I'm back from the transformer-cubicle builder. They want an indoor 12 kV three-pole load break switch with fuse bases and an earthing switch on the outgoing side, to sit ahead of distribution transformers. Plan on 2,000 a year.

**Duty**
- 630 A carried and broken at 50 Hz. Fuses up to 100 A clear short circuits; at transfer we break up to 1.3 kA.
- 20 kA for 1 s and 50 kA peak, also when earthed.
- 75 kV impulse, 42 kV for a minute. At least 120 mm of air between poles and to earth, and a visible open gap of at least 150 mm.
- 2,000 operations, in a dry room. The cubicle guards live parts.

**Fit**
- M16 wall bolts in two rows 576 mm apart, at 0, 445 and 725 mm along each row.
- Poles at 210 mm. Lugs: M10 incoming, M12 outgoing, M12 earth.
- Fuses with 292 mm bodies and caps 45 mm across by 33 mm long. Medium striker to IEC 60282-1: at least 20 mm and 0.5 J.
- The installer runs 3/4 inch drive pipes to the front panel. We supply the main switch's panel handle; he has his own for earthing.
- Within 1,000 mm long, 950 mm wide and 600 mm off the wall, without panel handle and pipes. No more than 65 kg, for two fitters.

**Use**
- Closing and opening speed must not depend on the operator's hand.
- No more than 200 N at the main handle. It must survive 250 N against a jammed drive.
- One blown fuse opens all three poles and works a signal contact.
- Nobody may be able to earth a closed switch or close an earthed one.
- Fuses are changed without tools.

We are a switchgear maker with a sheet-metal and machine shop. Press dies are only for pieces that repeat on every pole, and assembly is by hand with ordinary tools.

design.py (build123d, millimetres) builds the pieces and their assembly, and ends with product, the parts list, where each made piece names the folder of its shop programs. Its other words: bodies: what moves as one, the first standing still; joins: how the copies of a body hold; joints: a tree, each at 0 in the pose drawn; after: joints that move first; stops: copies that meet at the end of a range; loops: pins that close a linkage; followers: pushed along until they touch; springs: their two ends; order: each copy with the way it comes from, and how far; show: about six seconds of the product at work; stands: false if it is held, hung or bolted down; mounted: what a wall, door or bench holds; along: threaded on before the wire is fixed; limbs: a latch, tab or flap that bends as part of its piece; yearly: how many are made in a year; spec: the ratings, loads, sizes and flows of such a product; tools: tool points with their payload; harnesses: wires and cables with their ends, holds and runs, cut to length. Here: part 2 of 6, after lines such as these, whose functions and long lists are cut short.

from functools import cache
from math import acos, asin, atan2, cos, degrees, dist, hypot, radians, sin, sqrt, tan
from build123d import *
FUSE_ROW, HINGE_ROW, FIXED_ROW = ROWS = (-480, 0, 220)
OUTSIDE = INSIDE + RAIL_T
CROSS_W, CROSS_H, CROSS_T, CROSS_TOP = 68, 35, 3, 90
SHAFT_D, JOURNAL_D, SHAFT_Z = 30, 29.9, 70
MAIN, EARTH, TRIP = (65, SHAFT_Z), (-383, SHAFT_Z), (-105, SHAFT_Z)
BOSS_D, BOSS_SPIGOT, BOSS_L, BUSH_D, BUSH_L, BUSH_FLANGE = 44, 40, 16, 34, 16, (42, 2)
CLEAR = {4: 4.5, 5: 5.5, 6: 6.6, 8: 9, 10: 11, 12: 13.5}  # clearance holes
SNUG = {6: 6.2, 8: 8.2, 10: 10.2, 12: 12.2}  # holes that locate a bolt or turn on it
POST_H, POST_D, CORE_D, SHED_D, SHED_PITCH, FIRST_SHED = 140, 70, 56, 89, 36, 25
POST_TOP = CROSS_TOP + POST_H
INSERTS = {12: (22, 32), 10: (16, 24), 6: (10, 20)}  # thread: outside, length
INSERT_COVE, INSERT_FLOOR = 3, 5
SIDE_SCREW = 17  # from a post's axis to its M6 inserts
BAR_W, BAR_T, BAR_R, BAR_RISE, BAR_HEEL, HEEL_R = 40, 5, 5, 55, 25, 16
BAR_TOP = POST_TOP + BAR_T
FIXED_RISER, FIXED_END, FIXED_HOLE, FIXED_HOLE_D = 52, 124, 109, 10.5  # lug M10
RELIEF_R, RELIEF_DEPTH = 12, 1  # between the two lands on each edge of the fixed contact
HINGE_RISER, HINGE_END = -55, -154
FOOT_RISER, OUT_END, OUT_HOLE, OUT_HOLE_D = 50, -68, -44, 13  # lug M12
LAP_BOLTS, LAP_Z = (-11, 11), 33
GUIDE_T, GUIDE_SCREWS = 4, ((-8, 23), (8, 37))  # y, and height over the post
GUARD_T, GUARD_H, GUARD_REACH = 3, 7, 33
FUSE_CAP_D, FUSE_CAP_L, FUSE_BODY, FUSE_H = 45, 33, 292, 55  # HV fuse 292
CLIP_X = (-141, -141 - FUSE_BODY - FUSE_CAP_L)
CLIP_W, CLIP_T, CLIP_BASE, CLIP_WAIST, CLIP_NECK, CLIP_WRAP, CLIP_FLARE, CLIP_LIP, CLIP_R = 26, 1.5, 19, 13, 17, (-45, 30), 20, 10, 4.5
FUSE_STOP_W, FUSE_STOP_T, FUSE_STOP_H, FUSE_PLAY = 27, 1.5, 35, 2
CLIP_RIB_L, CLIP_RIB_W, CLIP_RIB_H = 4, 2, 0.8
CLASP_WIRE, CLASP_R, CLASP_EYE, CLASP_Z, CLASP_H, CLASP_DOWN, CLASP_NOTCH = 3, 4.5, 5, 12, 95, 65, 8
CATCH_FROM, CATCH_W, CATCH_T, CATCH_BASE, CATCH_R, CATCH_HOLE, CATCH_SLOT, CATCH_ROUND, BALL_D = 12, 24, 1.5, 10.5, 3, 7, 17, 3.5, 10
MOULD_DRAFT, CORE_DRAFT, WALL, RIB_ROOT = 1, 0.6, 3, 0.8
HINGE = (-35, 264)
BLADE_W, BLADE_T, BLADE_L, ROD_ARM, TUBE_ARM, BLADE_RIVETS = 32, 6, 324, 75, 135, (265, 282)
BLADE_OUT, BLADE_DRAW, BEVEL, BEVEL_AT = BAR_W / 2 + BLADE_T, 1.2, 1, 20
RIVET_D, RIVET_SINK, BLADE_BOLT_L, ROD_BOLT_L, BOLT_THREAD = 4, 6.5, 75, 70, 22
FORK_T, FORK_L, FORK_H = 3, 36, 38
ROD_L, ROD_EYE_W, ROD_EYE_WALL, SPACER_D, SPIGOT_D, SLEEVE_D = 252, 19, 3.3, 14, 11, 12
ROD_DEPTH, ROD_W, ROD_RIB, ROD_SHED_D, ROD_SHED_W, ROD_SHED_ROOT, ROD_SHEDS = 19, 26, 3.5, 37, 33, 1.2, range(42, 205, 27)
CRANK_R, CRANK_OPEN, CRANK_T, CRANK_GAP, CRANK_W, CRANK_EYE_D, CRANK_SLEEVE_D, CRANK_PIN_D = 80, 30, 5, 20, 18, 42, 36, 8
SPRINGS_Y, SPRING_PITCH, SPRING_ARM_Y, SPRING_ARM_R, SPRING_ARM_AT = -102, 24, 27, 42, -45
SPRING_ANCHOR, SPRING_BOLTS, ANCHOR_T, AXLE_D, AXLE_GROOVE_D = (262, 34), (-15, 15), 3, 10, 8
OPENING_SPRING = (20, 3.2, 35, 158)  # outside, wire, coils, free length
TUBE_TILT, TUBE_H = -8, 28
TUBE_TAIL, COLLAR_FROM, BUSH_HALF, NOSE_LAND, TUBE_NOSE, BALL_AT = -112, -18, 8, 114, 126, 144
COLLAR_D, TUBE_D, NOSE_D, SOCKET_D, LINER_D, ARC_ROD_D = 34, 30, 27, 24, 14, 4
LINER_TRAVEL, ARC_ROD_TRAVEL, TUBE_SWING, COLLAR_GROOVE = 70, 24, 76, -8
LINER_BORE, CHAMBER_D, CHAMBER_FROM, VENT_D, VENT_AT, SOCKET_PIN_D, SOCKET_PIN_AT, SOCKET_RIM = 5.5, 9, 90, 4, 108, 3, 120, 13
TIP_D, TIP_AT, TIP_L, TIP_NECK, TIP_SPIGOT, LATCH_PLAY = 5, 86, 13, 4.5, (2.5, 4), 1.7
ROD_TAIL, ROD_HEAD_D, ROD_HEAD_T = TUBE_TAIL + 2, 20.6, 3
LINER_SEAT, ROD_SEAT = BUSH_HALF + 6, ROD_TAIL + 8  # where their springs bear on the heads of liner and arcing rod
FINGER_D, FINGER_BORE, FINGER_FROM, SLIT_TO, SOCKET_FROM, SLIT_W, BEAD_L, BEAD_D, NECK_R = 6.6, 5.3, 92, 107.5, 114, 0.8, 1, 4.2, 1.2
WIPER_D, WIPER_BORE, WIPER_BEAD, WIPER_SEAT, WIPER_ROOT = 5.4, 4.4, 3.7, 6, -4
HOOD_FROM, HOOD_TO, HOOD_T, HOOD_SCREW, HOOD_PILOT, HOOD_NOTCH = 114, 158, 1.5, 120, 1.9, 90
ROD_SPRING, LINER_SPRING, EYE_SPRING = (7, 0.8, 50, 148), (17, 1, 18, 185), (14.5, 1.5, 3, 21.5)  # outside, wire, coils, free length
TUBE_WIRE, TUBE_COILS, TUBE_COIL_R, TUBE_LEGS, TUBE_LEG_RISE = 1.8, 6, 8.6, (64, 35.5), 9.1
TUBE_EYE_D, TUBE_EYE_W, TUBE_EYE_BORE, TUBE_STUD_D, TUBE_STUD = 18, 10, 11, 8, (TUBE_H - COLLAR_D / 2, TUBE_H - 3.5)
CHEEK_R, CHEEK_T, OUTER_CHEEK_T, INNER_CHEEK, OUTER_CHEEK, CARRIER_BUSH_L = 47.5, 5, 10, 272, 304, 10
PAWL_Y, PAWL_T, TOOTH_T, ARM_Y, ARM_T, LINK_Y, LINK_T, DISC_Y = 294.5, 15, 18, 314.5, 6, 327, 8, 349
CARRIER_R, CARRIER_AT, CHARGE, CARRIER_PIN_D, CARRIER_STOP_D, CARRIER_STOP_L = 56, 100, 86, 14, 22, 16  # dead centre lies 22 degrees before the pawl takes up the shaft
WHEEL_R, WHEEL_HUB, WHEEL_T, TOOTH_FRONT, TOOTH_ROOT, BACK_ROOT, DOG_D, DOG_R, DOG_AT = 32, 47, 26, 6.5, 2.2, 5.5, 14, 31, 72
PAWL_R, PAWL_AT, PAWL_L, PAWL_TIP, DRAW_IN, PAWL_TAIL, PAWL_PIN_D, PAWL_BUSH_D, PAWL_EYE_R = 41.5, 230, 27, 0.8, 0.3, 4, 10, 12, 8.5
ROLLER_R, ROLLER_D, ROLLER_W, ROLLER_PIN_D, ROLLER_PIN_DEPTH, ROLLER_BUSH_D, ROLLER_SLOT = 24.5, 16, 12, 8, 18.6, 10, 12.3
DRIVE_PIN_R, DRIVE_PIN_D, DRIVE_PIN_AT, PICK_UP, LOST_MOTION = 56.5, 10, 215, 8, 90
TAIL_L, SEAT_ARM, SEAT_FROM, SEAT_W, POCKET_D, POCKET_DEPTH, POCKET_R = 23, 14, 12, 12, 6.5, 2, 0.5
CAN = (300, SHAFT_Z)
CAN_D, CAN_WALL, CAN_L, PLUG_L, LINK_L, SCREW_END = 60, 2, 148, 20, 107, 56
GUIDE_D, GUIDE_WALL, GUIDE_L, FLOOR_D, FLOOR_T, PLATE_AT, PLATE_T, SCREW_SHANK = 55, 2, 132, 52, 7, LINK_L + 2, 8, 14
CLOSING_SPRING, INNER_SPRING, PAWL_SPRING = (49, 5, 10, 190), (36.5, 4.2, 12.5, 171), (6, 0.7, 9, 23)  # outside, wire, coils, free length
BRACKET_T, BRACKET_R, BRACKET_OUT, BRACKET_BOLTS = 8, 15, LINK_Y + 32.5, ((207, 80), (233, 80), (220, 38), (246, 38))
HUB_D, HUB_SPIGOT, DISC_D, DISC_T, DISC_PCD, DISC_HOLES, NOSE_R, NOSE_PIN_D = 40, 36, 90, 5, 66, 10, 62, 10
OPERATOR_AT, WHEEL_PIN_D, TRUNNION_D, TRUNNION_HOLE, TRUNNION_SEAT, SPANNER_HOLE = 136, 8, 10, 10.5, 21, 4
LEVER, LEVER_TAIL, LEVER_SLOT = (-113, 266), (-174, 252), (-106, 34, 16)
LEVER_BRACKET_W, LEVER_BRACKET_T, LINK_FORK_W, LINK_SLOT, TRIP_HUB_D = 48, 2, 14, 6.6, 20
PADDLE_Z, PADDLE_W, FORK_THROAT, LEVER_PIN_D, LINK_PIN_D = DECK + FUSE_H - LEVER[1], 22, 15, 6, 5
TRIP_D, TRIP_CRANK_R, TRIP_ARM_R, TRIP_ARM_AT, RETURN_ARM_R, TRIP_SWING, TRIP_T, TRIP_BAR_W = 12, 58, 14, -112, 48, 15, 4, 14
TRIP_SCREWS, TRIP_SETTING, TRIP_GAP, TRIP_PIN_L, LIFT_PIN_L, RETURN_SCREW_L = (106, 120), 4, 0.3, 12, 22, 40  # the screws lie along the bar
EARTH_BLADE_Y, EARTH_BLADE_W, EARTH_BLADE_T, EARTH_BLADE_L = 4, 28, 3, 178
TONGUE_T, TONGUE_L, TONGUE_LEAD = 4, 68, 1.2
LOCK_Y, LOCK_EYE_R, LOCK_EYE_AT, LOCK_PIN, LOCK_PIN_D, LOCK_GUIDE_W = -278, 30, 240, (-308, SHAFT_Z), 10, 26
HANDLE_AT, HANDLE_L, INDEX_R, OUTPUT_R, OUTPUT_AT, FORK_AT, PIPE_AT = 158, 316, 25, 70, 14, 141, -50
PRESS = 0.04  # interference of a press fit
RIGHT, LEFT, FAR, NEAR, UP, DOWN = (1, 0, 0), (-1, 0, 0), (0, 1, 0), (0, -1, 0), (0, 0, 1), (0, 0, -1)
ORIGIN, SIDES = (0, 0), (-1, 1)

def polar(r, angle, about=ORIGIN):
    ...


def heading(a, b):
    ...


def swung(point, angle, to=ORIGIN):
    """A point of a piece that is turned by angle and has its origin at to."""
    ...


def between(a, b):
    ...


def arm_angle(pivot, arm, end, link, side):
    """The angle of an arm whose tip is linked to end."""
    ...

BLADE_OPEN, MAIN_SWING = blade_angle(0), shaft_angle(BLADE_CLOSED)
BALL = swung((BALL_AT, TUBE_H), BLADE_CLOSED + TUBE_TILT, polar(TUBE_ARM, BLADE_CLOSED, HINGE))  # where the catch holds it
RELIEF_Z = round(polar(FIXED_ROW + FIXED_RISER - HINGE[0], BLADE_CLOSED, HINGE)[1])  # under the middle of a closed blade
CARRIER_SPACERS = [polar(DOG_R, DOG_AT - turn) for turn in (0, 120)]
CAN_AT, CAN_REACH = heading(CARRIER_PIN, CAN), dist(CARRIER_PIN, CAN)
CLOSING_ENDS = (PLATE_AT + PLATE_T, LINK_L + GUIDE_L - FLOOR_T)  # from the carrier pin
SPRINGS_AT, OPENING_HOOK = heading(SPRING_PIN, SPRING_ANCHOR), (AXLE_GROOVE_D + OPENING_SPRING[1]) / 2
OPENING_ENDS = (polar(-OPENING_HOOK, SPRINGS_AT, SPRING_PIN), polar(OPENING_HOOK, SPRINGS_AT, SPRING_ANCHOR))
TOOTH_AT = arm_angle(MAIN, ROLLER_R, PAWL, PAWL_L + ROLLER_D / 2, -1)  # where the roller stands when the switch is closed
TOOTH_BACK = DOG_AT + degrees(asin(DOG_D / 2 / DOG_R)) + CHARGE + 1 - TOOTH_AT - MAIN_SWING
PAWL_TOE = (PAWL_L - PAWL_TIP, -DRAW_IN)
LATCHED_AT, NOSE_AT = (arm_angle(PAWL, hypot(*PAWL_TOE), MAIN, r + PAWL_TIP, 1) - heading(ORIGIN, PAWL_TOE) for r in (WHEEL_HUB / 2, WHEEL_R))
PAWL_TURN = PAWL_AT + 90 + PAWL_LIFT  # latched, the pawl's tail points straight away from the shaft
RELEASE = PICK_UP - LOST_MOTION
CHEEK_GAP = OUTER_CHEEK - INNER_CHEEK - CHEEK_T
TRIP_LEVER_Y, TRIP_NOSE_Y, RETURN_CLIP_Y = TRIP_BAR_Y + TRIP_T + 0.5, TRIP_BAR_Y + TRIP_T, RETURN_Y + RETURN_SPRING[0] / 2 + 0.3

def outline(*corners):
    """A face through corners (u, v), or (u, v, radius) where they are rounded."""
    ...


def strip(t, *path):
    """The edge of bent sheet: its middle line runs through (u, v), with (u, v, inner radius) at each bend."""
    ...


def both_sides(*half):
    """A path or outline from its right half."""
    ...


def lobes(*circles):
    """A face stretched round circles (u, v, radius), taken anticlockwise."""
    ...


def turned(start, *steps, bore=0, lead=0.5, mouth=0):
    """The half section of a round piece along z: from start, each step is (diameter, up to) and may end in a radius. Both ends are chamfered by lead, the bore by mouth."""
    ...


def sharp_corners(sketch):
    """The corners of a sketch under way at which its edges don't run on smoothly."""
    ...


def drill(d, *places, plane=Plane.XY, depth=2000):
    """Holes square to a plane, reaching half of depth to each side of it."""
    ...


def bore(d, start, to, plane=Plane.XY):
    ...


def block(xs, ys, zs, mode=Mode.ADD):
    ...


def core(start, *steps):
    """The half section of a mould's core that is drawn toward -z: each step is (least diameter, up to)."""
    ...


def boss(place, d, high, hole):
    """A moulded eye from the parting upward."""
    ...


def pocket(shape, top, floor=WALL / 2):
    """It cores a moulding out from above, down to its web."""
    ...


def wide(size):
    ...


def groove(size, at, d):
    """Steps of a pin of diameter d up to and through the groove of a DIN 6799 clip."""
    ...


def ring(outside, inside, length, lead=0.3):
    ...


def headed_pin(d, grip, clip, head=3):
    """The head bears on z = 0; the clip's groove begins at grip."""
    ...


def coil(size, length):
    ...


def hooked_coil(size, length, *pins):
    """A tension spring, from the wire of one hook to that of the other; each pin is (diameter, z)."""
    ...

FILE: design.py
@cache
def make_spring_bracket():
    """Its origin lies on the underside of the cross member's web."""
    t, pin = ANCHOR_T, between((FIXED_ROW, CROSS_TOP - CROSS_T), SPRING_ANCHOR)
    leg, low = SPRING_ARM_Y + (CRANK_T - t) / 2, pin[1] - 12
    with BuildPart() as bracket:
        extrude(Plane.YZ * strip(t, *both_sides((leg, -t / 2, t), (leg, low))), 60, both=True)
        extrude(Plane.XZ * outline((-26, 0), (-26, -20, 5), (10, low, 10), (pin[0] + 12, low, 11), (pin[0] + 12, pin[1] + 12, 11), (26, pin[1] + 12, 4), (26, 0)), 40, both=True, mode=Mode.INTERSECT)
        drill(CLEAR[8], *((x, 0) for x in SPRING_BOLTS))
        drill(SNUG[AXLE_D], pin, plane=Plane.XZ)
    return bracket.part


@cache
def make_spring_axle():
    """A groove keeps each spring's hook in its place."""
    middle, seat = SPRING_ARM_Y + CRANK_T / 2, OPENING_SPRING[1] / 2 + 0.1
    with BuildPart() as axle:
        add(headed_pin(AXLE_D, 2 * middle + 0.3, 8))
        with Locations(*((0, 0, middle + side * SPRING_PITCH / 2) for side in SIDES)):
            Torus(AXLE_GROOVE_D / 2 + seat, seat, mode=Mode.SUBTRACT)
    return axle.part


@cache
def make_opening_spring():
    """The pair turns the shaft with 31 N m when closed, 19 where the arcing contacts part and 8 when open, and stores 20 J."""
    return hooked_coil(OPENING_SPRING, dist(*OPENING_ENDS), (AXLE_D, OPENING_HOOK), (AXLE_D, dist(*OPENING_ENDS) - OPENING_HOOK))


# Posts and what stands on them

POST_INSERTS = [(12, Location()), *((d, Location((x, 0, POST_H), (180, 0, 0))) for d, x in ((10, 0), (6, -SIDE_SCREW), (6, SIDE_SCREW)))]


@cache
def make_post():
    end, core, shed = POST_D / 2, CORE_D / 2, SHED_D / 2
    rim = [ORIGIN, (end, 0, 1.5), (end, 14, 2), (core, 17, 2)]
    for k in range(3):
        z = FIRST_SHED + k * SHED_PITCH
        rim += [(core, z - 3, 2), (shed, z, 1.4), (shed, z + 3.5, 2), (core, z + 12, 3)]
        if k < 2:  # a small shed between the large ones
            rim += [(core, z + 18, 2), (end, z + 20, 1.2), (end, z + 23, 1.4), (core, z + 27, 2.5)]
    rim += [(core, POST_H - 25, 2), (end, POST_H - 23, 2), (end, POST_H, 2.5), (0, POST_H)]
    with BuildPart() as post:
        revolve(Plane.XZ * outline(*rim), Axis.Z)
        for d, place in POST_INSERTS:
            add(place * make_insert(d, tapped=False), mode=Mode.SUBTRACT)
    return post.part


@cache
def make_insert(d, tapped=True):
    """Its groove and knurl anchor it in the resin, and its round end eases the field"""
    outside, length = INSERTS[d]
    with BuildPart() as insert:
        revolve(turned(0, (outside, length, 2.5), lead=0), Axis.Z)
        with Locations((0, 0, length / 2)):
            Torus(outside / 2 - 0.8 + INSERT_COVE, INSERT_COVE, mode=Mode.SUBTRACT)
        if tapped:
            bore(d, 0, length - INSERT_FLOOR)
    return insert.part


def contact_bar(side, *path):
    """A bar that starts with a rounded heel on a post's top, and runs to that side."""
    extrude(Plane.XZ * strip(BAR_T, (0, BAR_T / 2), *path), BAR_W / 2, both=True)
    extrude(outline((0, -BAR_W / 2), (0, BAR_W / 2), (-side * BAR_HEEL, BAR_W / 2, HEEL_R), (-side * BAR_HEEL, -BAR_W / 2, HEEL_R)), BAR_T, UP)
    drill(CLEAR[10], ORIGIN)
    drill(CLEAR[6], *both_sides((SIDE_SCREW, 0)))


@cache
def make_fixed_contact(stock=0):
    """The edges of its riser are milled; a relief in each leaves two lands, which share a blade's current"""
    riser, top = FIXED_RISER + BAR_T / 2, BAR_RISE + BAR_T / 2
    with BuildPart() as bar:
        contact_bar(1, (riser, BAR_T / 2, BAR_R), (riser, top, BAR_R), (FIXED_END, top))
        fillet(bar.edges().filter_by(Axis.Z).group_by(Axis.X)[-1], 2.5)
        block((FIXED_RISER, FIXED_RISER + BAR_T), wide(BAR_W + 2 * stock), (BAR_T + BAR_R + 1, BAR_RISE - BAR_R - 1))
        drill(2 * RELIEF_R, *both_sides((BAR_W / 2 + RELIEF_R - RELIEF_DEPTH, RELIEF_Z - POST_TOP)), plane=Plane.YZ)
        drill(FIXED_HOLE_D, (FIXED_HOLE, 0))
        drill(CLEAR[5], *GUIDE_SCREWS, plane=Plane.YZ)
    return bar.part


@cache
def make_hinge_contact():
    riser, top = HINGE_RISER - BAR_T / 2, BAR_RISE + BAR_T / 2
    with BuildPart() as bar:
        contact_bar(-1, (riser, BAR_T / 2, BAR_R), (riser, top, BAR_R), (HINGE_END, top))
        fillet(bar.edges().filter_by(Axis.Z).group_by(Axis.X)[0], 2.5)
        drill(CLEAR[8], (CLIP_X[0], 0))
        drill(CLEAR[8], (0, HINGE[1] - POST_TOP), plane=Plane.YZ)
        with BuildSketch(Plane.XY.offset(BAR_RISE)):  # for the striker lever
            with Locations((LEVER_SLOT[0], 0)):
                SlotOverall(*LEVER_SLOT[1:])
        extrude(amount=BAR_T, mode=Mode.SUBTRACT)
    return bar.part


@cache
def make_terminal_foot():
    riser = FOOT_RISER + BAR_T / 2
    with BuildPart() as bar:
        contact_bar(1, (riser, BAR_T / 2, BAR_R), (riser, BAR_RISE - BAR_R - 2))
        fillet(bar.edges().filter_by(Axis.X).group_by(Axis.Z)[-1], BAR_T / 2)
        drill(CLEAR[5], (22, -11), (22, 11))  # spare holes
        drill(CLEAR[6], *((y, LAP_Z) for y in LAP_BOLTS), plane=Plane.YZ)
    return bar.part


@cache
def make_outgoing_terminal():
    leg, top, crown = FOOT_RISER + 1.5 * BAR_T, BAR_RISE + BAR_T / 2, 9
    with BuildPart() as bar:
        extrude(Plane.XZ * strip(BAR_T, (leg, BAR_T + BAR_R), (leg, top, BAR_R), (OUT_END + crown, top)), BAR_W / 2, both=True)
        with BuildSketch(Plane.XY.offset(BAR_RISE)):
            with BuildLine():
                end = ThreePointArc((OUT_END + crown, BAR_W / 2), (OUT_END, 0), (OUT_END + crown, -BAR_W / 2))
                Line(end @ 1, end @ 0)
            make_face()
        extrude(amount=BAR_T)
        fillet(bar.edges().filter_by(Axis.X).group_by(Axis.Z)[0] + bar.edges().filter_by(Axis.Z).group_by(Axis.X)[0], BAR_T / 2)
        drill(OUT_HOLE_D, (OUT_HOLE, 0))
        drill(CLEAR[8], (CLIP_X[1] - FUSE_ROW, 0))
        drill(CLEAR[6], *((y, LAP_Z) for y in LAP_BOLTS), plane=Plane.YZ)
    return bar.part


@cache
def make_earth_contact(ground=True):
    """Its foot lies on x = 0, on the terminal's leg; the tongue is cranked to the earthing blades."""
    mid, low, high = TONGUE_T / 2, -7, 18
    with BuildPart() as contact:
        tongue = strip(TONGUE_T, (mid, -BAR_W / 2), (mid, 32, 3.2), (23, EARTH_BLADE_Y, 4), (TONGUE_L, EARTH_BLADE_Y))
        extrude(Plane.XY.offset(low) * tongue, high - low, UP)
        if ground:
            chamfer(contact.edges().filter_by(Axis.Z).group_by(Axis.X)[-1], TONGUE_LEAD)
        foot = outline((-BAR_W / 2, high), (8, high), (8, high + 4, 2), (BAR_W / 2, high + 4, 2), (BAR_W / 2, LAP_Z + 11, 3), (-BAR_W / 2, LAP_Z + 11, 3))
        extrude(Plane.YZ * foot, TONGUE_T, RIGHT)
        drill(CLEAR[6], *((y, LAP_Z) for y in LAP_BOLTS), plane=Plane.YZ)
    return contact.part


def guard(reach):
    """It shields the heel of a bar that faces the open gap."""
    side, back = (BAR_W + GUARD_T) / 2, -BAR_HEEL - GUARD_T / 2
    with BuildPart() as piece:
        extrude(strip(GUARD_T, (reach, side), (back, side, HEEL_R), (back, -side, HEEL_R), (reach, -side)), GUARD_H, UP)
        fillet(piece.edges().group_by(Axis.Z)[-1], 1)
    return piece.part


@cache
def make_edge_guard():
    return guard(GUARD_REACH)


@cache
def make_hinge_guard():
    return guard(-HINGE_RISER - BAR_R)


@cache
def make_blade_guide():
    """Its tapered top spreads the blades onto the edges of the fixed contact."""
    half, low, top = BAR_W / 2 - 0.3, BAR_T + BAR_R + 1, 95
    with BuildPart() as guide:
        extrude(Plane.YZ * outline(*both_sides((half, low, 2), (half, BAR_RISE + BAR_T, 40), (half - 4.5, top, 4))), GUIDE_T, LEFT)
        draft(guide.faces().filter_by(Axis.X, reverse=True), Plane.ZY, MOULD_DRAFT)
        drill(CLEAR[5], *GUIDE_SCREWS, plane=Plane.YZ)
    return guide.part


@cache
def make_arc_catch():
    """Its spring-hard jaws hold the arc tube's ball with 90 N, against the 57 N that part the arcing contacts; their slots let the blades overrun as they close."""
    ball = between((FIXED_ROW, BAR_TOP), BALL)
    jaw = sqrt(BALL_D**2 - CATCH_HOLE**2) / 2 + CATCH_T / 2 - 0.2  # sprung onto the ball
    half = ((CATCH_BASE, CATCH_T / 2), (CATCH_BASE, 11), (jaw, 18), (jaw, ball[1] + 7))
    with BuildPart() as catch:
        extrude(Plane.YZ.offset(CATCH_FROM) * strip(CATCH_T, *both_sides(*((*bend, CATCH_R) for bend in half), (jaw + 3.8, ball[1] + 10.6))), CATCH_W, RIGHT)
        fillet([edge for edge in catch.edges() if abs(edge.length - CATCH_T) < 0.01 and edge.center().Z > ball[1] + 10], CATCH_ROUND)
        with BuildSketch(Plane.XZ):
            with Locations(polar(CATCH_SLOT / 2, -90, ball)):
                SlotCenterToCenter(CATCH_SLOT, CATCH_HOLE, rotation=90)
        extrude(amount=CATCH_BASE, both=True, mode=Mode.SUBTRACT)
        extrude(lobes((0, 0, CLEAR[6] / 2), (SIDE_SCREW, 0, CLEAR[6] / 2)), CATCH_T, UP, mode=Mode.SUBTRACT)  # its screw slides in from the side
    return catch.part


@cache
def make_hinge_fork():
    """Its back lies on x = 0, on the riser of the hinge contact."""
    ear, low = (BAR_W - FORK_T) / 2, BAR_TOP + BAR_R + 1 - HINGE[1]
    with BuildPart() as fork:
        section = strip(FORK_T, (FORK_L, ear), (FORK_T / 2, ear, FORK_T), (FORK_T / 2, -ear, FORK_T), (FORK_L, -ear))
        extrude(Plane.XY.offset(low) * section, FORK_H, UP)
        fillet(fork.edges().filter_by(Axis.Y).group_by(Axis.X)[-1], 2)
        drill(CLEAR[8], ORIGIN, plane=Plane.YZ)
        drill(SNUG[8], (HINGE[0] - HINGE_RISER, 0), plane=Plane.XZ)
    return fork.part


CLIP_ARC = FUSE_CAP_D / 2 - 0.2  # the jaws press on the cap
CLIP_BELLY = polar((CLIP_ARC + CLIP_T / 2) / cos(radians(CLIP_WRAP[1] - CLIP_WRAP[0]) / 2), sum(CLIP_WRAP) / 2, (0, FUSE_H))
CLIP_FOOT, CLIP_THROAT = (polar((CLIP_BELLY[0] - y) / sin(radians(wrap)), wrap + 90, CLIP_BELLY) for y, wrap in zip((CLIP_WAIST, CLIP_NECK), CLIP_WRAP))
CLIP_TIP, NOTCH_DEPTH = CLIP_LIP + CLIP_W / 2, 0.6  # along the lip
CLASP_TIP = polar(CLIP_TIP - NOTCH_DEPTH, 90 - CLIP_FLARE, CLIP_THROAT)[0] + (CLIP_T + CLASP_WIRE) / 2 - 0.5  # it draws the tips in
CLASP_PATH = both_sides((CLASP_TIP, CLASP_H), (CLASP_TIP, CLASP_H - 20), (CLASP_TIP + 7, FUSE_H - CLASP_Z), (CLIP_BASE + 3, 0), (CLIP_BASE - 8, 0))


@cache
def make_fuse_clip(ribbed=True):
    """Spring-hard strip for the 45 cap of a fuse to DIN 43625, which bends it to 410 MPa on its way in."""
    lip = polar(CLIP_LIP, 90 - CLIP_FLARE, CLIP_THROAT)
    half = ((CLIP_BASE, CLIP_T / 2, CLIP_R), (CLIP_BASE, 22, CLIP_R), (*CLIP_FOOT, CLIP_R), (*CLIP_BELLY, CLIP_ARC), (*CLIP_THROAT, CLIP_R), lip)
    with BuildPart() as clip:
        extrude(Plane.YZ * strip(CLIP_T, *both_sides(*half)), CLIP_W / 2, both=True)
        for side in SIDES:  # round tips, notched for the clasp
            plane = Plane((0, side * lip[0], lip[1]), x_dir=(-side, 0, 0), z_dir=(0, *polar(1, 90 - side * (90 + CLIP_FLARE))))
            with BuildSketch(plane):
                with BuildLine():
                    tip = CenterArc(ORIGIN, CLIP_W / 2, 0, 180)
                    Line(tip @ 1, tip @ 0)
                make_face()
                with Locations((0, (CLIP_W + CLASP_NOTCH) / 2 - NOTCH_DEPTH)):
                    Circle(CLASP_NOTCH / 2, mode=Mode.SUBTRACT)
            extrude(amount=CLIP_T / 2, both=True)
            if ribbed:  # a short rib is pressed outward into each lip
                for skin, mode in ((CLIP_T / 2, Mode.ADD), (-CLIP_T / 2, Mode.SUBTRACT)):
                    with BuildSketch(plane.offset(skin)):
                        SlotOverall(CLIP_RIB_L + 2 * CLIP_RIB_H, CLIP_RIB_W + 2 * CLIP_RIB_H, rotation=90)
                    extrude(amount=CLIP_RIB_H, taper=45, mode=mode)
        drill(CLEAR[8], ORIGIN, depth=4 * CLIP_T)
        drill(CLASP_EYE, (0, CLASP_Z), plane=Plane.XZ)
    return clip.part


@cache
def make_fuse_stop():
    """Its foot lies in the clip; its saddle stands under the cap, before the shoulder of the fuse's body."""
    t = FUSE_STOP_T
    leg = (FUSE_CAP_L - FUSE_PLAY - t) / 2
    with BuildPart() as stop:
        extrude(Plane.XZ * strip(t, (-10, t / 2), (leg, t / 2, t), (leg, FUSE_STOP_H - CLIP_T)), FUSE_STOP_W / 2, both=True)
        fillet(stop.edges().filter_by(Axis.Z).group_by(Axis.X)[0] + stop.edges().filter_by(Axis.X).group_by(Axis.Z)[-1], t)
        drill(FUSE_CAP_D + 1, (0, FUSE_H - CLIP_T), plane=Plane.YZ)
        drill(SNUG[8], ORIGIN)
    return stop.part


@cache
def make_clasp():
    """A wire bail that snaps into the notches of the clip's tips and keeps them from spreading."""
    with BuildPart() as clasp:
        with BuildLine(Plane.YZ) as path:
            FilletPolyline(*CLASP_PATH, radius=CLASP_R)
        with BuildSketch(Plane.XZ.offset(CLASP_PATH[-1][0])):
            Circle(CLASP_WIRE / 2)
        sweep(path=path.wire())
    return clasp.part


# Blades and pull rods


def bevel(width, t):
    """Lead-ins along both edges of the upper face of a strip that lies along x."""
    foot, run = (width / 2, t / 2 - BEVEL), BEVEL / tan(radians(BEVEL_AT))
    extrude(Plane.YZ * outline(*both_sides((width / 2 - run, t / 2), foot, (width / 2, -t))), 2 * BLADE_L, both=True, mode=Mode.INTERSECT)


@cache
def make_blade():
    """Its bevelled face looks toward the other blade; the studs lie flush in it, so that the tube's hood passes when the open blades spring in by 2."""
    studs = [(x, 0) for x in BLADE_RIVETS]
    with BuildPart() as blade:
        with BuildSketch():
            with Locations(((BLADE_L - BLADE_W / 2) / 2, 0)):
                SlotOverall(BLADE_L + BLADE_W / 2, BLADE_W)
        extrude(amount=BLADE_T / 2, both=True)
        bevel(BLADE_W, BLADE_T)
        drill(SNUG[8], ORIGIN, (ROD_ARM, 0), (TUBE_ARM, 0))
        with Locations(Plane.XY.offset(BLADE_T / 2)), Locations(*studs):
            CounterSinkHole(RIVET_D / 2 + 0.05, RIVET_SINK / 2, counter_sink_angle=90)
    return blade.part


@cache
def make_hinge_sleeve():
    return ring(SLEEVE_D, SNUG[8], BAR_W - 2 * FORK_T - 0.2)


@cache
def make_rod_spacer():
    """The pair is 0.4 shorter than the fixed contact is wide; the blades rock on their ends, and the lock nut of their bolt is left a sixth of a turn slack."""
    with BuildPart() as spacer:
        revolve(turned(0.2, (SPIGOT_D - 0.2, ROD_EYE_W / 2 + 0.3), (SPACER_D, BAR_W / 2), bore=SNUG[8], lead=0.3), Axis.Z)
    return spacer.part


@cache
def make_tube_sleeve():
    """It is shorter than the fixed contact is wide, so that the disc springs bow each blade 0.6 and press it on that with 53 N; their nut is set half a turn from solid"""
    with BuildPart() as sleeve:
        revolve(turned(-BAR_W / 2, (SPACER_D, -TUBE_EYE_W / 2), (TUBE_EYE_BORE - 0.1, BAR_W / 2 - BLADE_DRAW), bore=SNUG[8], lead=0.3), Axis.Z)
    return sleeve.part


@cache
def make_eye_spring():
    """It presses eye, sleeve and blade together with 50 N for the arcing current"""
    return coil(EYE_SPRING, (BAR_W - TUBE_EYE_W) / 2)


def shed(at, across):
    """A creepage rib round the x axis of an insulating rod."""
    revolve(Plane.XZ * outline((at - 1.8, 0), (at + 1.8, 0), (at + 0.9, across / 2, 0.7), (at - 0.9, across / 2, 0.7)), Axis.X)


@cache
def make_pull_rod():
    """Two ribs on a web; the sheds lengthen the creepage. It stops the closing blades with 1.7 kN, and buckles at 3.9, or sideways at nearly 3.3 before its eyes hold it."""
    half, top, first, last = ROD_DEPTH / 2, ROD_W / 2, ROD_SHEDS[0], ROD_SHEDS[-1]
    eyes = ((0, CRANK_PIN_D + 0.1), (ROD_L, SPIGOT_D))
    rim = ((0, half - 2), (first, half), (ROD_L, half), (first, half))
    with BuildPart() as rod:
        extrude(lobes(*((x, 0, r) for x, r in rim)), top, taper=MOULD_DRAFT)
        for end in ((-half, first), (last, ROD_L + half)):  # its ends go into the forks
            block(end, wide(ROD_DEPTH), (ROD_EYE_W / 2 - 0.5, top), Mode.SUBTRACT)
        for x, d in eyes:
            boss((x, 0), d + 2 * ROD_EYE_WALL, ROD_EYE_W / 2, d)
        with BuildSketch(mode=Mode.PRIVATE) as room:
            add(lobes(*((x, 0, r - ROD_RIB) for x, r in rim)))
            for x, d in eyes:
                with Locations((x, 0)):
                    Circle(d / 2 + ROD_EYE_WALL + 0.1, mode=Mode.SUBTRACT)
            fillet(sharp_corners(room), 1)
        pocket(room.sketch, top)
        mirror(about=Plane.XY)
        for x in ROD_SHEDS:
            shed(x, ROD_SHED_D)
        roots = [e for e in rod.edges() if min(abs((e @ 0.5).X - x) for x in ROD_SHEDS) < 2 and abs(abs((e @ 0.5).Y) - half) < 0.5 and abs((e % 0.5).Z) > 0.9]
        fillet(roots, ROD_SHED_ROOT)
        block((-ROD_L, 2 * ROD_L), wide(ROD_L), wide(ROD_SHED_W), Mode.INTERSECT)  # flats on the sheds, the lowest of which passes the stop bolt's head
    return rod.part


# Arc tube: each piece lies along z, with the pivot toward -y.
# The rod is let go after 26 of draw and is home 8 ms later; the catch draws the liner on to 70, which opens a gap of 63 in its bore.

ARC_TUBE_CORE = core(COLLAR_FROM, (SOCKET_D, BUSH_HALF), (21, LINER_SEAT + LINER_TRAVEL), (17.8, NOSE_LAND), (LINER_D + 0.5, TUBE_NOSE))
SPRING_TUBE_CORE = core(TUBE_TAIL, (21, ROD_TAIL + ROD_HEAD_T + ARC_ROD_TRAVEL), (16.8, -BUSH_HALF))


@cache
def make_arc_tube(drilled=True):
    outside = ((COLLAR_D / 2, COLLAR_FROM, 1.5), (COLLAR_D / 2, BUSH_HALF, 1.5), (TUBE_D / 2, BUSH_HALF + 3), (NOSE_D / 2, HOOD_FROM), (NOSE_D / 2, TUBE_NOSE - 0.5, 1), (LINER_D / 2, TUBE_NOSE))
    with BuildPart() as tube:
        revolve(Plane.XZ * outline((0, COLLAR_FROM), *outside, (0, TUBE_NOSE)), Axis.Z)
        with Locations((0, 0, COLLAR_GROOVE)):
            Torus(COLLAR_D / 2 + 1, 2.5, mode=Mode.SUBTRACT)
        revolve(ARC_TUBE_CORE, Axis.Z, mode=Mode.SUBTRACT)
        if drilled:
            bore(SNUG[TUBE_STUD_D], 0, COLLAR_D, Plane.XZ)
            drill(HOOD_PILOT, (0, HOOD_SCREW), plane=Plane.XZ.offset(-NOSE_D / 2), depth=NOSE_D)
    return tube.part


@cache
def make_spring_tube():
    """Its two feet rest on the spacers of the pull rod."""
    along, down = swung((ROD_ARM - TUBE_ARM, 0), -TUBE_TILT)
    with BuildPart() as tube:
        revolve(turned(TUBE_TAIL, (28, COLLAR_FROM), (SOCKET_D - 0.1, -BUSH_HALF), lead=1.5), Axis.Z)
        with BuildSketch(Plane.XZ):
            with Locations(*both_sides((11.8, along))):
                RectangleRounded(3.8, 11, 1)
        extrude(amount=TUBE_H - down - SPACER_D / 2, taper=CORE_DRAFT)
        revolve(SPRING_TUBE_CORE, Axis.Z, mode=Mode.SUBTRACT)
    return tube.part


@cache
def make_tube_cap():
    top, mouth = TUBE_TAIL - 3.5, TUBE_TAIL + 26
    with BuildPart() as cap:
        revolve(Plane.XZ * outline((0, top), (17, top, 2), (17.5, mouth), (0, mouth)), Axis.Z)
        revolve(Rot(180, 0, 0) * core(-mouth, (28.1, -TUBE_TAIL)), Axis.Z, mode=Mode.SUBTRACT)
        drill(3, ORIGIN)  # vent
    return cap.part


@cache
def make_contact_bush():
    """It holds the wiper and the tube's eye"""
    with BuildPart() as bush:
        revolve(turned(-BUSH_HALF, (SOCKET_D - 0.1, BUSH_HALF), bore=WIPER_SEAT), Axis.Z)
        drill(TUBE_STUD_D, ORIGIN, plane=Plane.XZ)
    return bush.part


def slits(start, to):
    """Two saw cuts that part a sleeve into four fingers."""
    block(wide(SLIT_W), wide(LINER_D), (start, to), Mode.SUBTRACT)
    block(wide(LINER_D), wide(SLIT_W), (start, to), Mode.SUBTRACT)


@cache
def make_rod_wiper():
    """Its four sprung fingers take the current off the sliding rod"""
    foot, rim, room, bead = (WIPER_SEAT + PRESS) / 2, WIPER_D / 2, WIPER_BORE / 2, WIPER_BEAD / 2
    end, root = BUSH_HALF - 0.5, WIPER_ROOT - 0.5
    outside = ((foot, -BUSH_HALF), (foot, root), (rim, WIPER_ROOT), (rim, end))
    with BuildPart() as wiper:
        revolve(Plane.XZ * outline(*outside, (bead, end), (bead, end - BEAD_L), (room, end - BEAD_L - 0.2), (room, -BUSH_HALF)), Axis.Z)
        slits(WIPER_ROOT, BUSH_HALF)
    return wiper.part


@cache
def make_tube_eye():
    """Pivot of the tube, and the current's way from the contact bush to the blades; it is pressed in with its bore square to the tube"""
    with BuildPart() as eye:
        revolve(turned(0, (TUBE_EYE_D, TUBE_STUD[0]), (TUBE_STUD_D + PRESS, TUBE_STUD[1]), lead=0), Axis.Z)
        chamfer(eye.edges().sort_by(Axis.Z)[-1], 0.6)
        Sphere(TUBE_EYE_D / 2)
        block(wide(TUBE_EYE_W), wide(TUBE_EYE_D), wide(2 * TUBE_H), Mode.INTERSECT)
        drill(TUBE_EYE_BORE, ORIGIN, plane=Plane.YZ)
    return eye.part


@cache
def make_arc_liner():
    """The arc boils gas off its bore; that blows along the arc and out of four vents, which have left the tube when the contacts part"""
    with BuildPart() as liner:
        revolve(turned(BUSH_HALF, (20.7, LINER_SEAT), (LINER_D, TUBE_NOSE), bore=LINER_BORE, lead=0.3), Axis.Z)
        bore(CHAMBER_D, CHAMBER_FROM, TUBE_NOSE)
        for plane in (Plane.XZ, Plane.YZ):
            drill(VENT_D, (0, VENT_AT), plane=plane)
        drill(SOCKET_PIN_D, (0, SOCKET_PIN_AT), plane=Plane.YZ)
    return liner.part


@cache
def make_arc_socket():
    """Its spigot carries the fingers inside the liner, and its ball enters the catch"""
    spigot, end, plug = (FINGER_BORE + PRESS) / 2, SLIT_TO + 1, CHAMBER_D / 2 - 0.025
    shoulder = ((plug, TUBE_NOSE), (SOCKET_RIM / 2, TUBE_NOSE), (SOCKET_RIM / 2, TUBE_NOSE + 0.8), (3, TUBE_NOSE + 2, NECK_R))
    rim = ((spigot - 0.4, end), (spigot, end + 0.7), (spigot, SOCKET_FROM), (plug - 0.5, SOCKET_FROM), (plug, SOCKET_FROM + 0.5), *shoulder, (3, BALL_AT))
    with BuildPart() as socket:
        with BuildSketch(Plane.XZ) as section:
            with Locations((0, BALL_AT)):
                Circle(BALL_D / 2)
            split(bisect_by=Plane.YZ)
            add(outline((0, end), *rim, (0, BALL_AT)))
            fillet([v for v in section.vertices() if v.X > 1 and v.Y > BALL_AT - BALL_D / 2], NECK_R)
        revolve(axis=Axis.Z)
        drill(SOCKET_PIN_D, (0, SOCKET_PIN_AT), plane=Plane.YZ)
    return socket.part

@cache
def make_socket_fingers():
    """A slit sleeve; its four beads hold the arcing tip with 42 N, against the rod spring's 27"""
    rim, room, bead = FINGER_D / 2, FINGER_BORE / 2, BEAD_D / 2
    inside = ((room, SOCKET_FROM), (room, FINGER_FROM + BEAD_L + 0.2), (bead, FINGER_FROM + BEAD_L), (bead, FINGER_FROM))
    with BuildPart() as fingers:
        revolve(Plane.XZ * outline((rim, FINGER_FROM), (rim, SOCKET_FROM), *inside), Axis.Z)
        slits(FINGER_FROM, SLIT_TO)
    return fingers.part


@cache
def make_arcing_rod():
    with BuildPart() as rod:
        revolve(turned(ROD_TAIL, (ARC_ROD_D, TIP_AT), (TIP_SPIGOT[0], TIP_AT + TIP_SPIGOT[1]), lead=0.4), Axis.Z)
    return rod.part


@cache
def make_arcing_tip():
    """Its cone spreads the fingers; their beads press on its neck, which is long enough to take up the tube's tolerances"""
    rim, neck, flank = TIP_D / 2, TIP_NECK / 2, FINGER_FROM + BEAD_L + LATCH_PLAY
    with BuildPart() as tip:
        head = ((neck, flank), (rim, flank + rim - neck), (rim, flank + 0.8), (1.6, TIP_AT + TIP_L, 1), (0, TIP_AT + TIP_L))
        revolve(Plane.XZ * outline((0, TIP_AT), (neck, TIP_AT), *head), Axis.Z)
        bore(TIP_SPIGOT[0] + 0.1, TIP_AT, TIP_AT + TIP_SPIGOT[1] + 0.5)
    return tip.part


@cache
def make_rod_head():
    """It is screwed on until it is flush with the rod's end"""
    with BuildPart() as head:
        revolve(turned(ROD_TAIL, (ROD_HEAD_D, ROD_TAIL + ROD_HEAD_T), (8, ROD_SEAT), bore=ARC_ROD_D, lead=0.3), Axis.Z)
    return head.part


@cache
def make_rod_pad():
    """It takes the blow of the arcing rod off the brittle cap"""
    return ring(20, 6, ROD_TAIL - TUBE_TAIL, lead=0)


@cache
def make_rod_spring():
    return coil(ROD_SPRING, -BUSH_HALF - ROD_SEAT)


@cache
def make_liner_spring():
    return coil(LINER_SPRING, NOSE_LAND - LINER_SEAT)


@cache
def make_tube_hood():
    side = (NOSE_D + HOOD_T) / 2
    with BuildPart() as hood:
        extrude(Plane.XY.offset(HOOD_FROM) * strip(HOOD_T, *both_sides((side, side, NOSE_D / 2), (side, -11))), HOOD_TO - HOOD_FROM, UP)
        drill(2.4, (0, HOOD_SCREW), plane=Plane.XZ)
        notch = outline(ORIGIN, *(polar(NOSE_D, 90 + turn * HOOD_NOTCH / 2) for turn in SIDES))  # for the lips of the catch when the blades overrun
        extrude(Plane.XY.offset(TUBE_NOSE) * notch, HOOD_TO, UP, mode=Mode.SUBTRACT)
    return hood.part


TUBE_COIL = (-18.5, -7)  # its ends along the sleeve
REAR_LEG = degrees(asin((TUBE_COIL_R + (SPACER_D + TUBE_WIRE) / 2) / (TUBE_ARM - ROD_ARM)))
FRONT_LEG = TUBE_TILT + TUBE_LEG_RISE
REAR_TIP = polar(-TUBE_LEGS[0], REAR_LEG, polar(TUBE_COIL_R, REAR_LEG + 90))
FRONT_TIP = polar(TUBE_LEGS[1], FRONT_LEG, polar(TUBE_COIL_R, FRONT_LEG + 90))


@cache
def make_tube_spring():
    """A torsion spring: one leg under the pull rod's spacer, the other under the arc tube"""
    build = TUBE_WIRE + 0.2
    with BuildPart() as spring:
        revolve(turned(TUBE_COIL[0] - build / 2, (2 * TUBE_COIL_R + build, TUBE_COIL[1] + build / 2), bore=2 * TUBE_COIL_R - build, lead=0), Axis.Z)
        for way, tip, z in ((REAR_LEG, REAR_TIP, TUBE_COIL[0]), (FRONT_LEG, FRONT_TIP, TUBE_COIL[1])):
            root = polar(TUBE_COIL_R, way + 90)
            with BuildSketch(Plane((*root, z), z_dir=(*between(root, tip), 0))):
                Circle(TUBE_WIRE / 2)
            extrude(amount=dist(root, tip))
    return spring.part


# Spring drive


def carrier_cheek(t, seat, *more):
    """A disc with a horn, which on the inner cheek strikes the stop; each flank is (angle, offset from that radius)."""
    horn, pivot = (70, (0, CARRIER_STOP_D / 2), (24, 6)), polar(PAWL_R, PAWL_AT)
    with BuildSketch() as sketch:
        Circle(CHEEK_R)
        with Locations(pivot):
            Circle(PAWL_EYE_R + 1)
        for r, *flanks in (horn, *more):
            tips, roots = ([swung((sqrt(far**2 - off**2), off), angle) for angle, off in flanks] for far in (r, CHEEK_R - 0.5))
            with BuildLine():
                RadiusArc(tips[1], tips[0], r)
                Polyline(tips[1], roots[1], roots[0], tips[0])
            make_face()
        fillet(sharp_corners(sketch), CHEEK_T / 2)
    extrude(sketch.sketch, t / 2, both=True)
    drill(seat, ORIGIN)
    drill(SNUG[10], *CARRIER_SPACERS)
    drill(PAWL_PIN_D, pivot)


@cache
def make_inner_cheek():
    with BuildPart() as cheek:
        carrier_cheek(CHEEK_T, BOSS_SPIGOT + 0.2, (60, (PAWL_AT + 6, 0), (PAWL_AT + 33, 0)))  # this lobe carries the seat of the pawl's spring
    return cheek.part


@cache
def make_outer_cheek():
    """The drive pin has its lost motion between the heel and the ear of the carrier pin."""
    pin = polar(CARRIER_R, CARRIER_AT)
    heel = (63, (DRIVE_PIN_AT + PICK_UP, DRIVE_PIN_D / 2), (270 - CHARGE, LINK_L - CARRIER_R - 4.5))  # its back clears the guide sleeve
    ear = (63, (CARRIER_AT, 0), (DRIVE_PIN_AT + RELEASE, -DRIVE_PIN_D / 2))
    with BuildPart() as cheek:
        extrude(lobes((0, 0, 38), (*pin, 12)), OUTER_CHEEK_T / 2, both=True)
        carrier_cheek(OUTER_CHEEK_T, BUSH_D, heel, ear)
        drill(CARRIER_PIN_D, pin)
    return cheek.part


@cache
def make_carrier_boss(stock=0):
    """It holds the inner cheek's dry-running bush"""
    with BuildPart() as piece:
        revolve(turned(0, (BOSS_SPIGOT, CHEEK_T), (BOSS_D, CARRIER_BUSH_L + 0.5), bore=BUSH_D - 2 * stock), Axis.Z)
    return piece.part


@cache
def make_carrier_pin():
    d, link = CARRIER_PIN_D - 0.1, LINK_Y - OUTER_CHEEK
    with BuildPart() as pin:
        revolve(turned(0, (d, OUTER_CHEEK_T), (20, link - LINK_T / 2 - 0.2), *groove(10, link + LINK_T / 2 + 0.2, d), (d, link + LINK_T / 2 + 4)), Axis.Z)
    return pin.part


@cache
def make_carrier_spacer():
    """Should the blades stick, the upper one meets the back of the wheel's tooth, and the handle forces them open."""
    with BuildPart() as spacer:
        revolve(turned(0, (10, CHEEK_T), (DOG_D, CHEEK_T + CHEEK_GAP), (10, CHEEK_T + CHEEK_GAP + OUTER_CHEEK_T)), Axis.Z)
    return spacer.part


@cache
def make_spring_seat():
    middle = INNER_CHEEK + CHEEK_T - PAWL_Y
    with BuildPart() as seat:
        block((0, SEAT_W), wide(10), (middle - SEAT_W / 2, 0))
        drill(POCKET_D, (0, middle), plane=Plane.YZ, depth=2 * POCKET_DEPTH)
    return seat.part


@cache
def make_catch_wheel(root=TOOTH_ROOT, milled=True):
    """Its one tooth is forked for the roller, which stands on the x axis; the blocking bar passes under its collar"""
    far, hub, ear = 2 * WHEEL_R, WHEEL_HUB / 2, (WHEEL_R - TOOTH_FRONT, 0)
    foot = arm_angle(ORIGIN, hub + root, ear, TOOTH_FRONT + root, 1)
    with BuildPart() as wheel:
        with BuildSketch() as sketch:
            with BuildLine():
                top, low = CenterArc(ORIGIN, WHEEL_R, TOOTH_BACK, 360 - TOOTH_BACK), CenterArc(ORIGIN, hub, foot, TOOTH_BACK - foot)
                front = CenterArc(ear, TOOTH_FRONT, 0, heading(ear, polar(hub + root, foot)))
                TangentArc(front @ 1, low @ 0, tangent=front % 1)
                Line(low @ 1, top @ 0)
            make_face()
            fillet(sketch.vertices().sort_by_distance(low @ 1)[0], BACK_ROOT)
            if not milled:
                Circle(WHEEL_R + 0.5)
        extrude(Rot(180, 0, 0) * sketch.sketch, TOOTH_T, DOWN)
        Cylinder(HUB_D / 2, WHEEL_T, align=(Align.CENTER, Align.CENTER, Align.MAX))
        drill(SHAFT_D, ORIGIN)
        chamfer(wheel.edges(Select.LAST).filter_by(GeomType.CIRCLE), 0.4)
        if milled:
            block((ROLLER_R - ROLLER_D / 2 - 0.5, far), wide(far), [z - TOOTH_T / 2 for z in wide(ROLLER_SLOT)], Mode.SUBTRACT)
        drill(ROLLER_PIN_D, (ROLLER_R, 0), depth=2 * ROLLER_PIN_DEPTH)  # right through the tooth, clear of the hub; the outer cheek covers the pin
        drill(WHEEL_PIN_D, (0, -TOOTH_T / 2), plane=Plane.XZ.rotated((0, 0, TOOTH_AT + MAIN_SWING - LOCK_EYE_AT)))
    return wheel.part


@cache
def make_pawl(stock=0):
    """Its nose is an arc about a point just inside the pivot, so that the roller's 1300 N hold it in; 2.8 degrees of lift free it"""
    with BuildPart() as pawl:
        with BuildSketch() as sketch:
            with BuildLine():
                toe, nose = CenterArc(PAWL_TOE, PAWL_TIP + stock, -105, 105), CenterArc((0, -DRAW_IN), PAWL_L + stock, 0, 17)
                Polyline(nose @ 1, (0, 7), (0, -6), toe @ 0 - (toe % 0) * 8, toe @ 0)
            make_face()
            Circle(PAWL_EYE_R)
            add(Rot(0, 0, PAWL_TURN - NOSE_AT) * outline(*both_sides((PAWL_TAIL, -TAIL_L, 2), (PAWL_TAIL, 0))))
            fillet(sharp_corners(sketch), 2)
        extrude(amount=PAWL_T / 2, both=True)
        drill(PAWL_BUSH_D - stock, ORIGIN)
        drill(POCKET_D + 2 * POCKET_R, (-SEAT_ARM, 0), plane=Plane.YZ.rotated((0, 0, PAWL_TURN - NOSE_AT)).offset(PAWL_TAIL), depth=2 * POCKET_DEPTH)
        fillet(pawl.edges(Select.LAST).filter_by(GeomType.CIRCLE).sort_by(Axis((0, 0, 0), (*polar(1, PAWL_TURN - NOSE_AT), 0)))[0], POCKET_R)
    return pawl.part


@cache
def make_pawl_roller(stock=0):
    """It rolls off the pawl's nose, so that a fuse's striker can free the latch. The pawl takes it up with a blow of 10 kN: 105 MPa on its bush, 2.3 GPa on its rim"""
    return ring(ROLLER_D + 2 * stock, ROLLER_BUSH_D - 2 * stock, ROLLER_W)


@cache
def make_pawl_pin(stock=0):
    """It carries the pawl and the blocking bar; its head and its clip lie on either side of the inner cheek"""
    d = PAWL_PIN_D - 0.03 + 2 * stock
    with BuildPart() as pin:
        revolve(turned(-3, (PAWL_PIN_D + 4, 0), *groove(8, CHEEK_T + 0.2, d), (d, CHEEK_T + CHEEK_GAP + OUTER_CHEEK_T - 0.5)), Axis.Z)
    return pin.part


@cache
def make_pawl_spring():
    return coil(PAWL_SPRING, SEAT_FROM - PAWL_TAIL + 2 * POCKET_DEPTH)


@cache
def make_carrier_stop():
    """It is solid, so that the pawl always comes to rest at the same place before the trip nose."""
    return ring(CARRIER_STOP_D, SNUG[10], CARRIER_STOP_L, lead=0.5)


def hub(length):
    """Its shoulder lies on z = 0; disc and crank plate sit on the spigot."""
    revolve(turned(-length, (HUB_D, 0), (HUB_SPIGOT - 0.2, 2 * DISC_T), bore=SHAFT_D, mouth=0.4), Axis.Z)


@cache
def make_operating_hub():
    with BuildPart() as piece:
        hub(DISC_Y - ARM_Y)
    return piece.part


@cache
def make_operating_arm():
    with BuildPart() as arm:
        extrude(lobes((0, 0, 27), (DRIVE_PIN_R, 0, 10)), ARM_T / 2, both=True)
        drill(HUB_D + 0.2, ORIGIN)
        drill(DRIVE_PIN_D + 0.2, (DRIVE_PIN_R, 0))
    return arm.part


@cache
def make_drive_pin():
    return ring(DRIVE_PIN_D, 0, ARM_Y + ARM_T - TRIP_NOSE_Y + TRIP_T / 2 - LIFT_PIN_L - 2, lead=0.5)


def disc_holes(count):
    drill(HUB_SPIGOT, ORIGIN)
    with PolarLocations(DISC_PCD / 2, count):
        Hole(CLEAR[8] / 2)


@cache
def make_index_disc():
    """Its ring of holes sets the crank to the way that the drive pipe comes from."""
    with BuildPart() as disc:
        Cylinder(DISC_D / 2, DISC_T)
        disc_holes(DISC_HOLES)
    return disc.part


def crank_plate(reach):
    with BuildPart() as plate:
        extrude(lobes((0, 0, DISC_D / 2), (reach, 0, 11)), DISC_T / 2, both=True)
        disc_holes(DISC_HOLES)
        drill(NOSE_PIN_D, (reach, 0))
    return plate.part


@cache
def make_crank_plate():
    return crank_plate(NOSE_R)


@cache
def make_operating_crank():
    """As long as the arm of the hand sector, so that the drive pipe turns both alike."""
    return crank_plate(OUTPUT_R)


@cache
def make_crank_stud():
    """The eye of the drive pipe goes on it, and a clip into its groove."""
    return headed_pin(NOSE_PIN_D, DISC_T + 10, 8)


@cache
def make_arched_link():
    """Charged, its arch lies on the operating hub, just past dead centre; discharged, its crown keeps 120 of air to the closed blades."""
    pin = polar(CARRIER_R, CARRIER_AT + CHARGE, MAIN)
    arch = swung(between(pin, MAIN), -heading(pin, CAN))[1] + HUB_D / 2
    neck, ear = LINK_L - 13, 40
    under = ((4, -25, 14), (32, arch, 14), (78, arch, 18), (82, -25, 6), (neck, -27, 4), (neck, -ear, 5), (LINK_L, -ear, 3))
    over = ((LINK_L, ear, 3), (neck, ear, 5), (neck, 27, 3), (48, arch + 32, 70), (-25, 6, 14))
    with BuildPart() as link:
        extrude(outline(*under, *over), LINK_T / 2, both=True)
        drill(CARRIER_PIN_D, ORIGIN)
    return link.part


@cache
def make_guide_sleeve():
    """The link draws it out of the can, and its floor squeezes the closing spring against the plate on the tension screw"""
    with BuildPart() as sleeve:
        revolve(turned(0, (GUIDE_D, GUIDE_L), bore=GUIDE_D - 2 * GUIDE_WALL, lead=0.3), Axis.Z)
        bore(FLOOR_D, GUIDE_L - FLOOR_T - 1, GUIDE_L)  # threaded
    return sleeve.part


@cache
def make_sleeve_floor():
    with BuildPart() as floor:
        revolve(turned(0, (FLOOR_D, FLOOR_T), bore=SCREW_SHANK + 1), Axis.Z)
        drill(SPANNER_HOLE, *both_sides((12, 0)))
    return floor.part


@cache
def make_spring_plate():
    return ring(GUIDE_D - 2 * GUIDE_WALL - 1, 10, PLATE_T, lead=0.5)  # tapped


@cache
def make_spring_can():
    """Its origin lies on the trunnions."""
    with BuildPart() as can:
        revolve(turned(PLUG_L / 2 - CAN_L, (CAN_D, PLUG_L / 2), bore=CAN_D - 2 * CAN_WALL), Axis.Z)
        drill(TRUNNION_HOLE, ORIGIN, plane=Plane.YZ)
    return can.part


@cache
def make_can_plug():
    across = CAN_D - 2 * CAN_WALL - 0.1
    with BuildPart() as plug:
        revolve(turned(-PLUG_L / 2, (across, PLUG_L / 2), bore=10.5), Axis.Z)
        drill(8, ORIGIN, plane=Plane.YZ)  # tapped for the trunnions
        for side in SIDES:  # seats of their shoulders
            bore(TRUNNION_D, side * TRUNNION_SEAT, side * CAN_D, Plane.YZ)
    return plug.part


@cache
def make_tension_screw():
    """Its long thread draws the closing spring together for fitting; then the nuts lock its shoulder on the plug."""
    seat = CLOSING_ENDS[0] - CAN_REACH
    with BuildPart() as screw:
        revolve(turned(seat - PLATE_T, (10, seat - 2.5), (7.8, seat), (SCREW_SHANK, -PLUG_L / 2), (10, SCREW_END)), Axis.Z)
    return screw.part


@cache
def make_closing_spring():
    """With the inner spring it stores 51 J and holds the switch closed with 51 N m, which pushes rebounding blades home against their friction and the opening springs"""
    return coil(CLOSING_SPRING, CLOSING_ENDS[1] - CLOSING_ENDS[0])


@cache
def make_inner_spring():
    """It lies in the closing spring, and is coiled left-handed so that the two can't mesh"""
    return coil(INNER_SPRING, CLOSING_ENDS[1] - CLOSING_ENDS[0])


@cache
def make_can_bracket():
    """Its origin lies on the rail's outer face, on the axis of the trunnions."""
    t, top, low, out = BRACKET_T, 22, -54, BRACKET_OUT - OUTSIDE + BRACKET_T / 2
    start, tail, edge, relief = -34, -105, -42, low + BRACKET_R + t
    with BuildPart() as bracket:
        extrude(Plane.YZ.offset(start) * strip(t, (t / 2, top), (t / 2, low, BRACKET_R), (out, low, BRACKET_R), (out, 16)), 50, RIGHT)
        fillet(bracket.edges().filter_by(Axis.Y).filter_by_position(Axis.Y, out - t, out + t).group_by(Axis.Z)[-1], 4)
        extrude(Plane.XZ * outline((start, top), (tail, top, 4), (tail, edge, 4), (start - t, edge), (start - t, relief), (start, relief)), t, FAR)
        drill(t, (start - t / 2, relief), plane=Plane.XZ, depth=2 * t)  # bend relief
        drill(CLEAR[6], *(between(CAN, p) for p in BRACKET_BOLTS), plane=Plane.XZ)
        drill(SNUG[TRUNNION_D], ORIGIN, plane=Plane.XZ)
    return bracket.part


# Fuse trip


def link_slot(root, end):
    """The room for a trip link's eye in a fork, which opens along x."""
    mouth = LINK_SLOT / 2 + abs(end - root) * tan(radians(CORE_DRAFT))
    return extrude(Plane.XZ * outline((root, -LINK_SLOT / 2), (end, -mouth), (end, mouth), (root, LINK_SLOT / 2)), 30, both=True, mode=Mode.PRIVATE)


@cache
def make_striker_lever():
    """The fuse's striker hits the paddle; paddle, stem and tail are cored out to a web."""
    tail, lean = between(LEVER, LEVER_TAIL), heading(LEVER, LEVER_TAIL)
    neck, top = (0, PADDLE_Z - 8), (-0.7, PADDLE_Z + 16)
    with BuildPart() as lever:
        extrude(lobes((0, 0, 6), (*neck, 4)), 4.5, taper=MOULD_DRAFT)
        extrude(lobes((0, 0, 5.5), (*tail, 6)), LINK_FORK_W / 2, taper=MOULD_DRAFT)
        extrude(lobes((*neck, 6.4), (*top, 5.4)), PADDLE_W / 2, taper=MOULD_DRAFT)
        boss(ORIGIN, 13, LEVER_BRACKET_W / 2 - LEVER_BRACKET_T - 0.3, LEVER_PIN_D + 0.1)
        pocket(lobes((0, 10, 3.2), (0, neck[1] - 8.4, 1.7)), 4.5)
        pocket(lobes((*polar(10, lean), 3), (*polar(-FORK_THROAT - 6, lean, tail), 3.3)), LINK_FORK_W / 2)
        pocket(lobes((*neck, 3.7), (*top, 2.7)), PADDLE_W / 2)
        mirror(about=Plane.XY)
        add(link_slot(tail[0] + FORK_THROAT, tail[0] - 10), mode=Mode.SUBTRACT)
        drill(LINK_PIN_D, tail)
    return lever.part
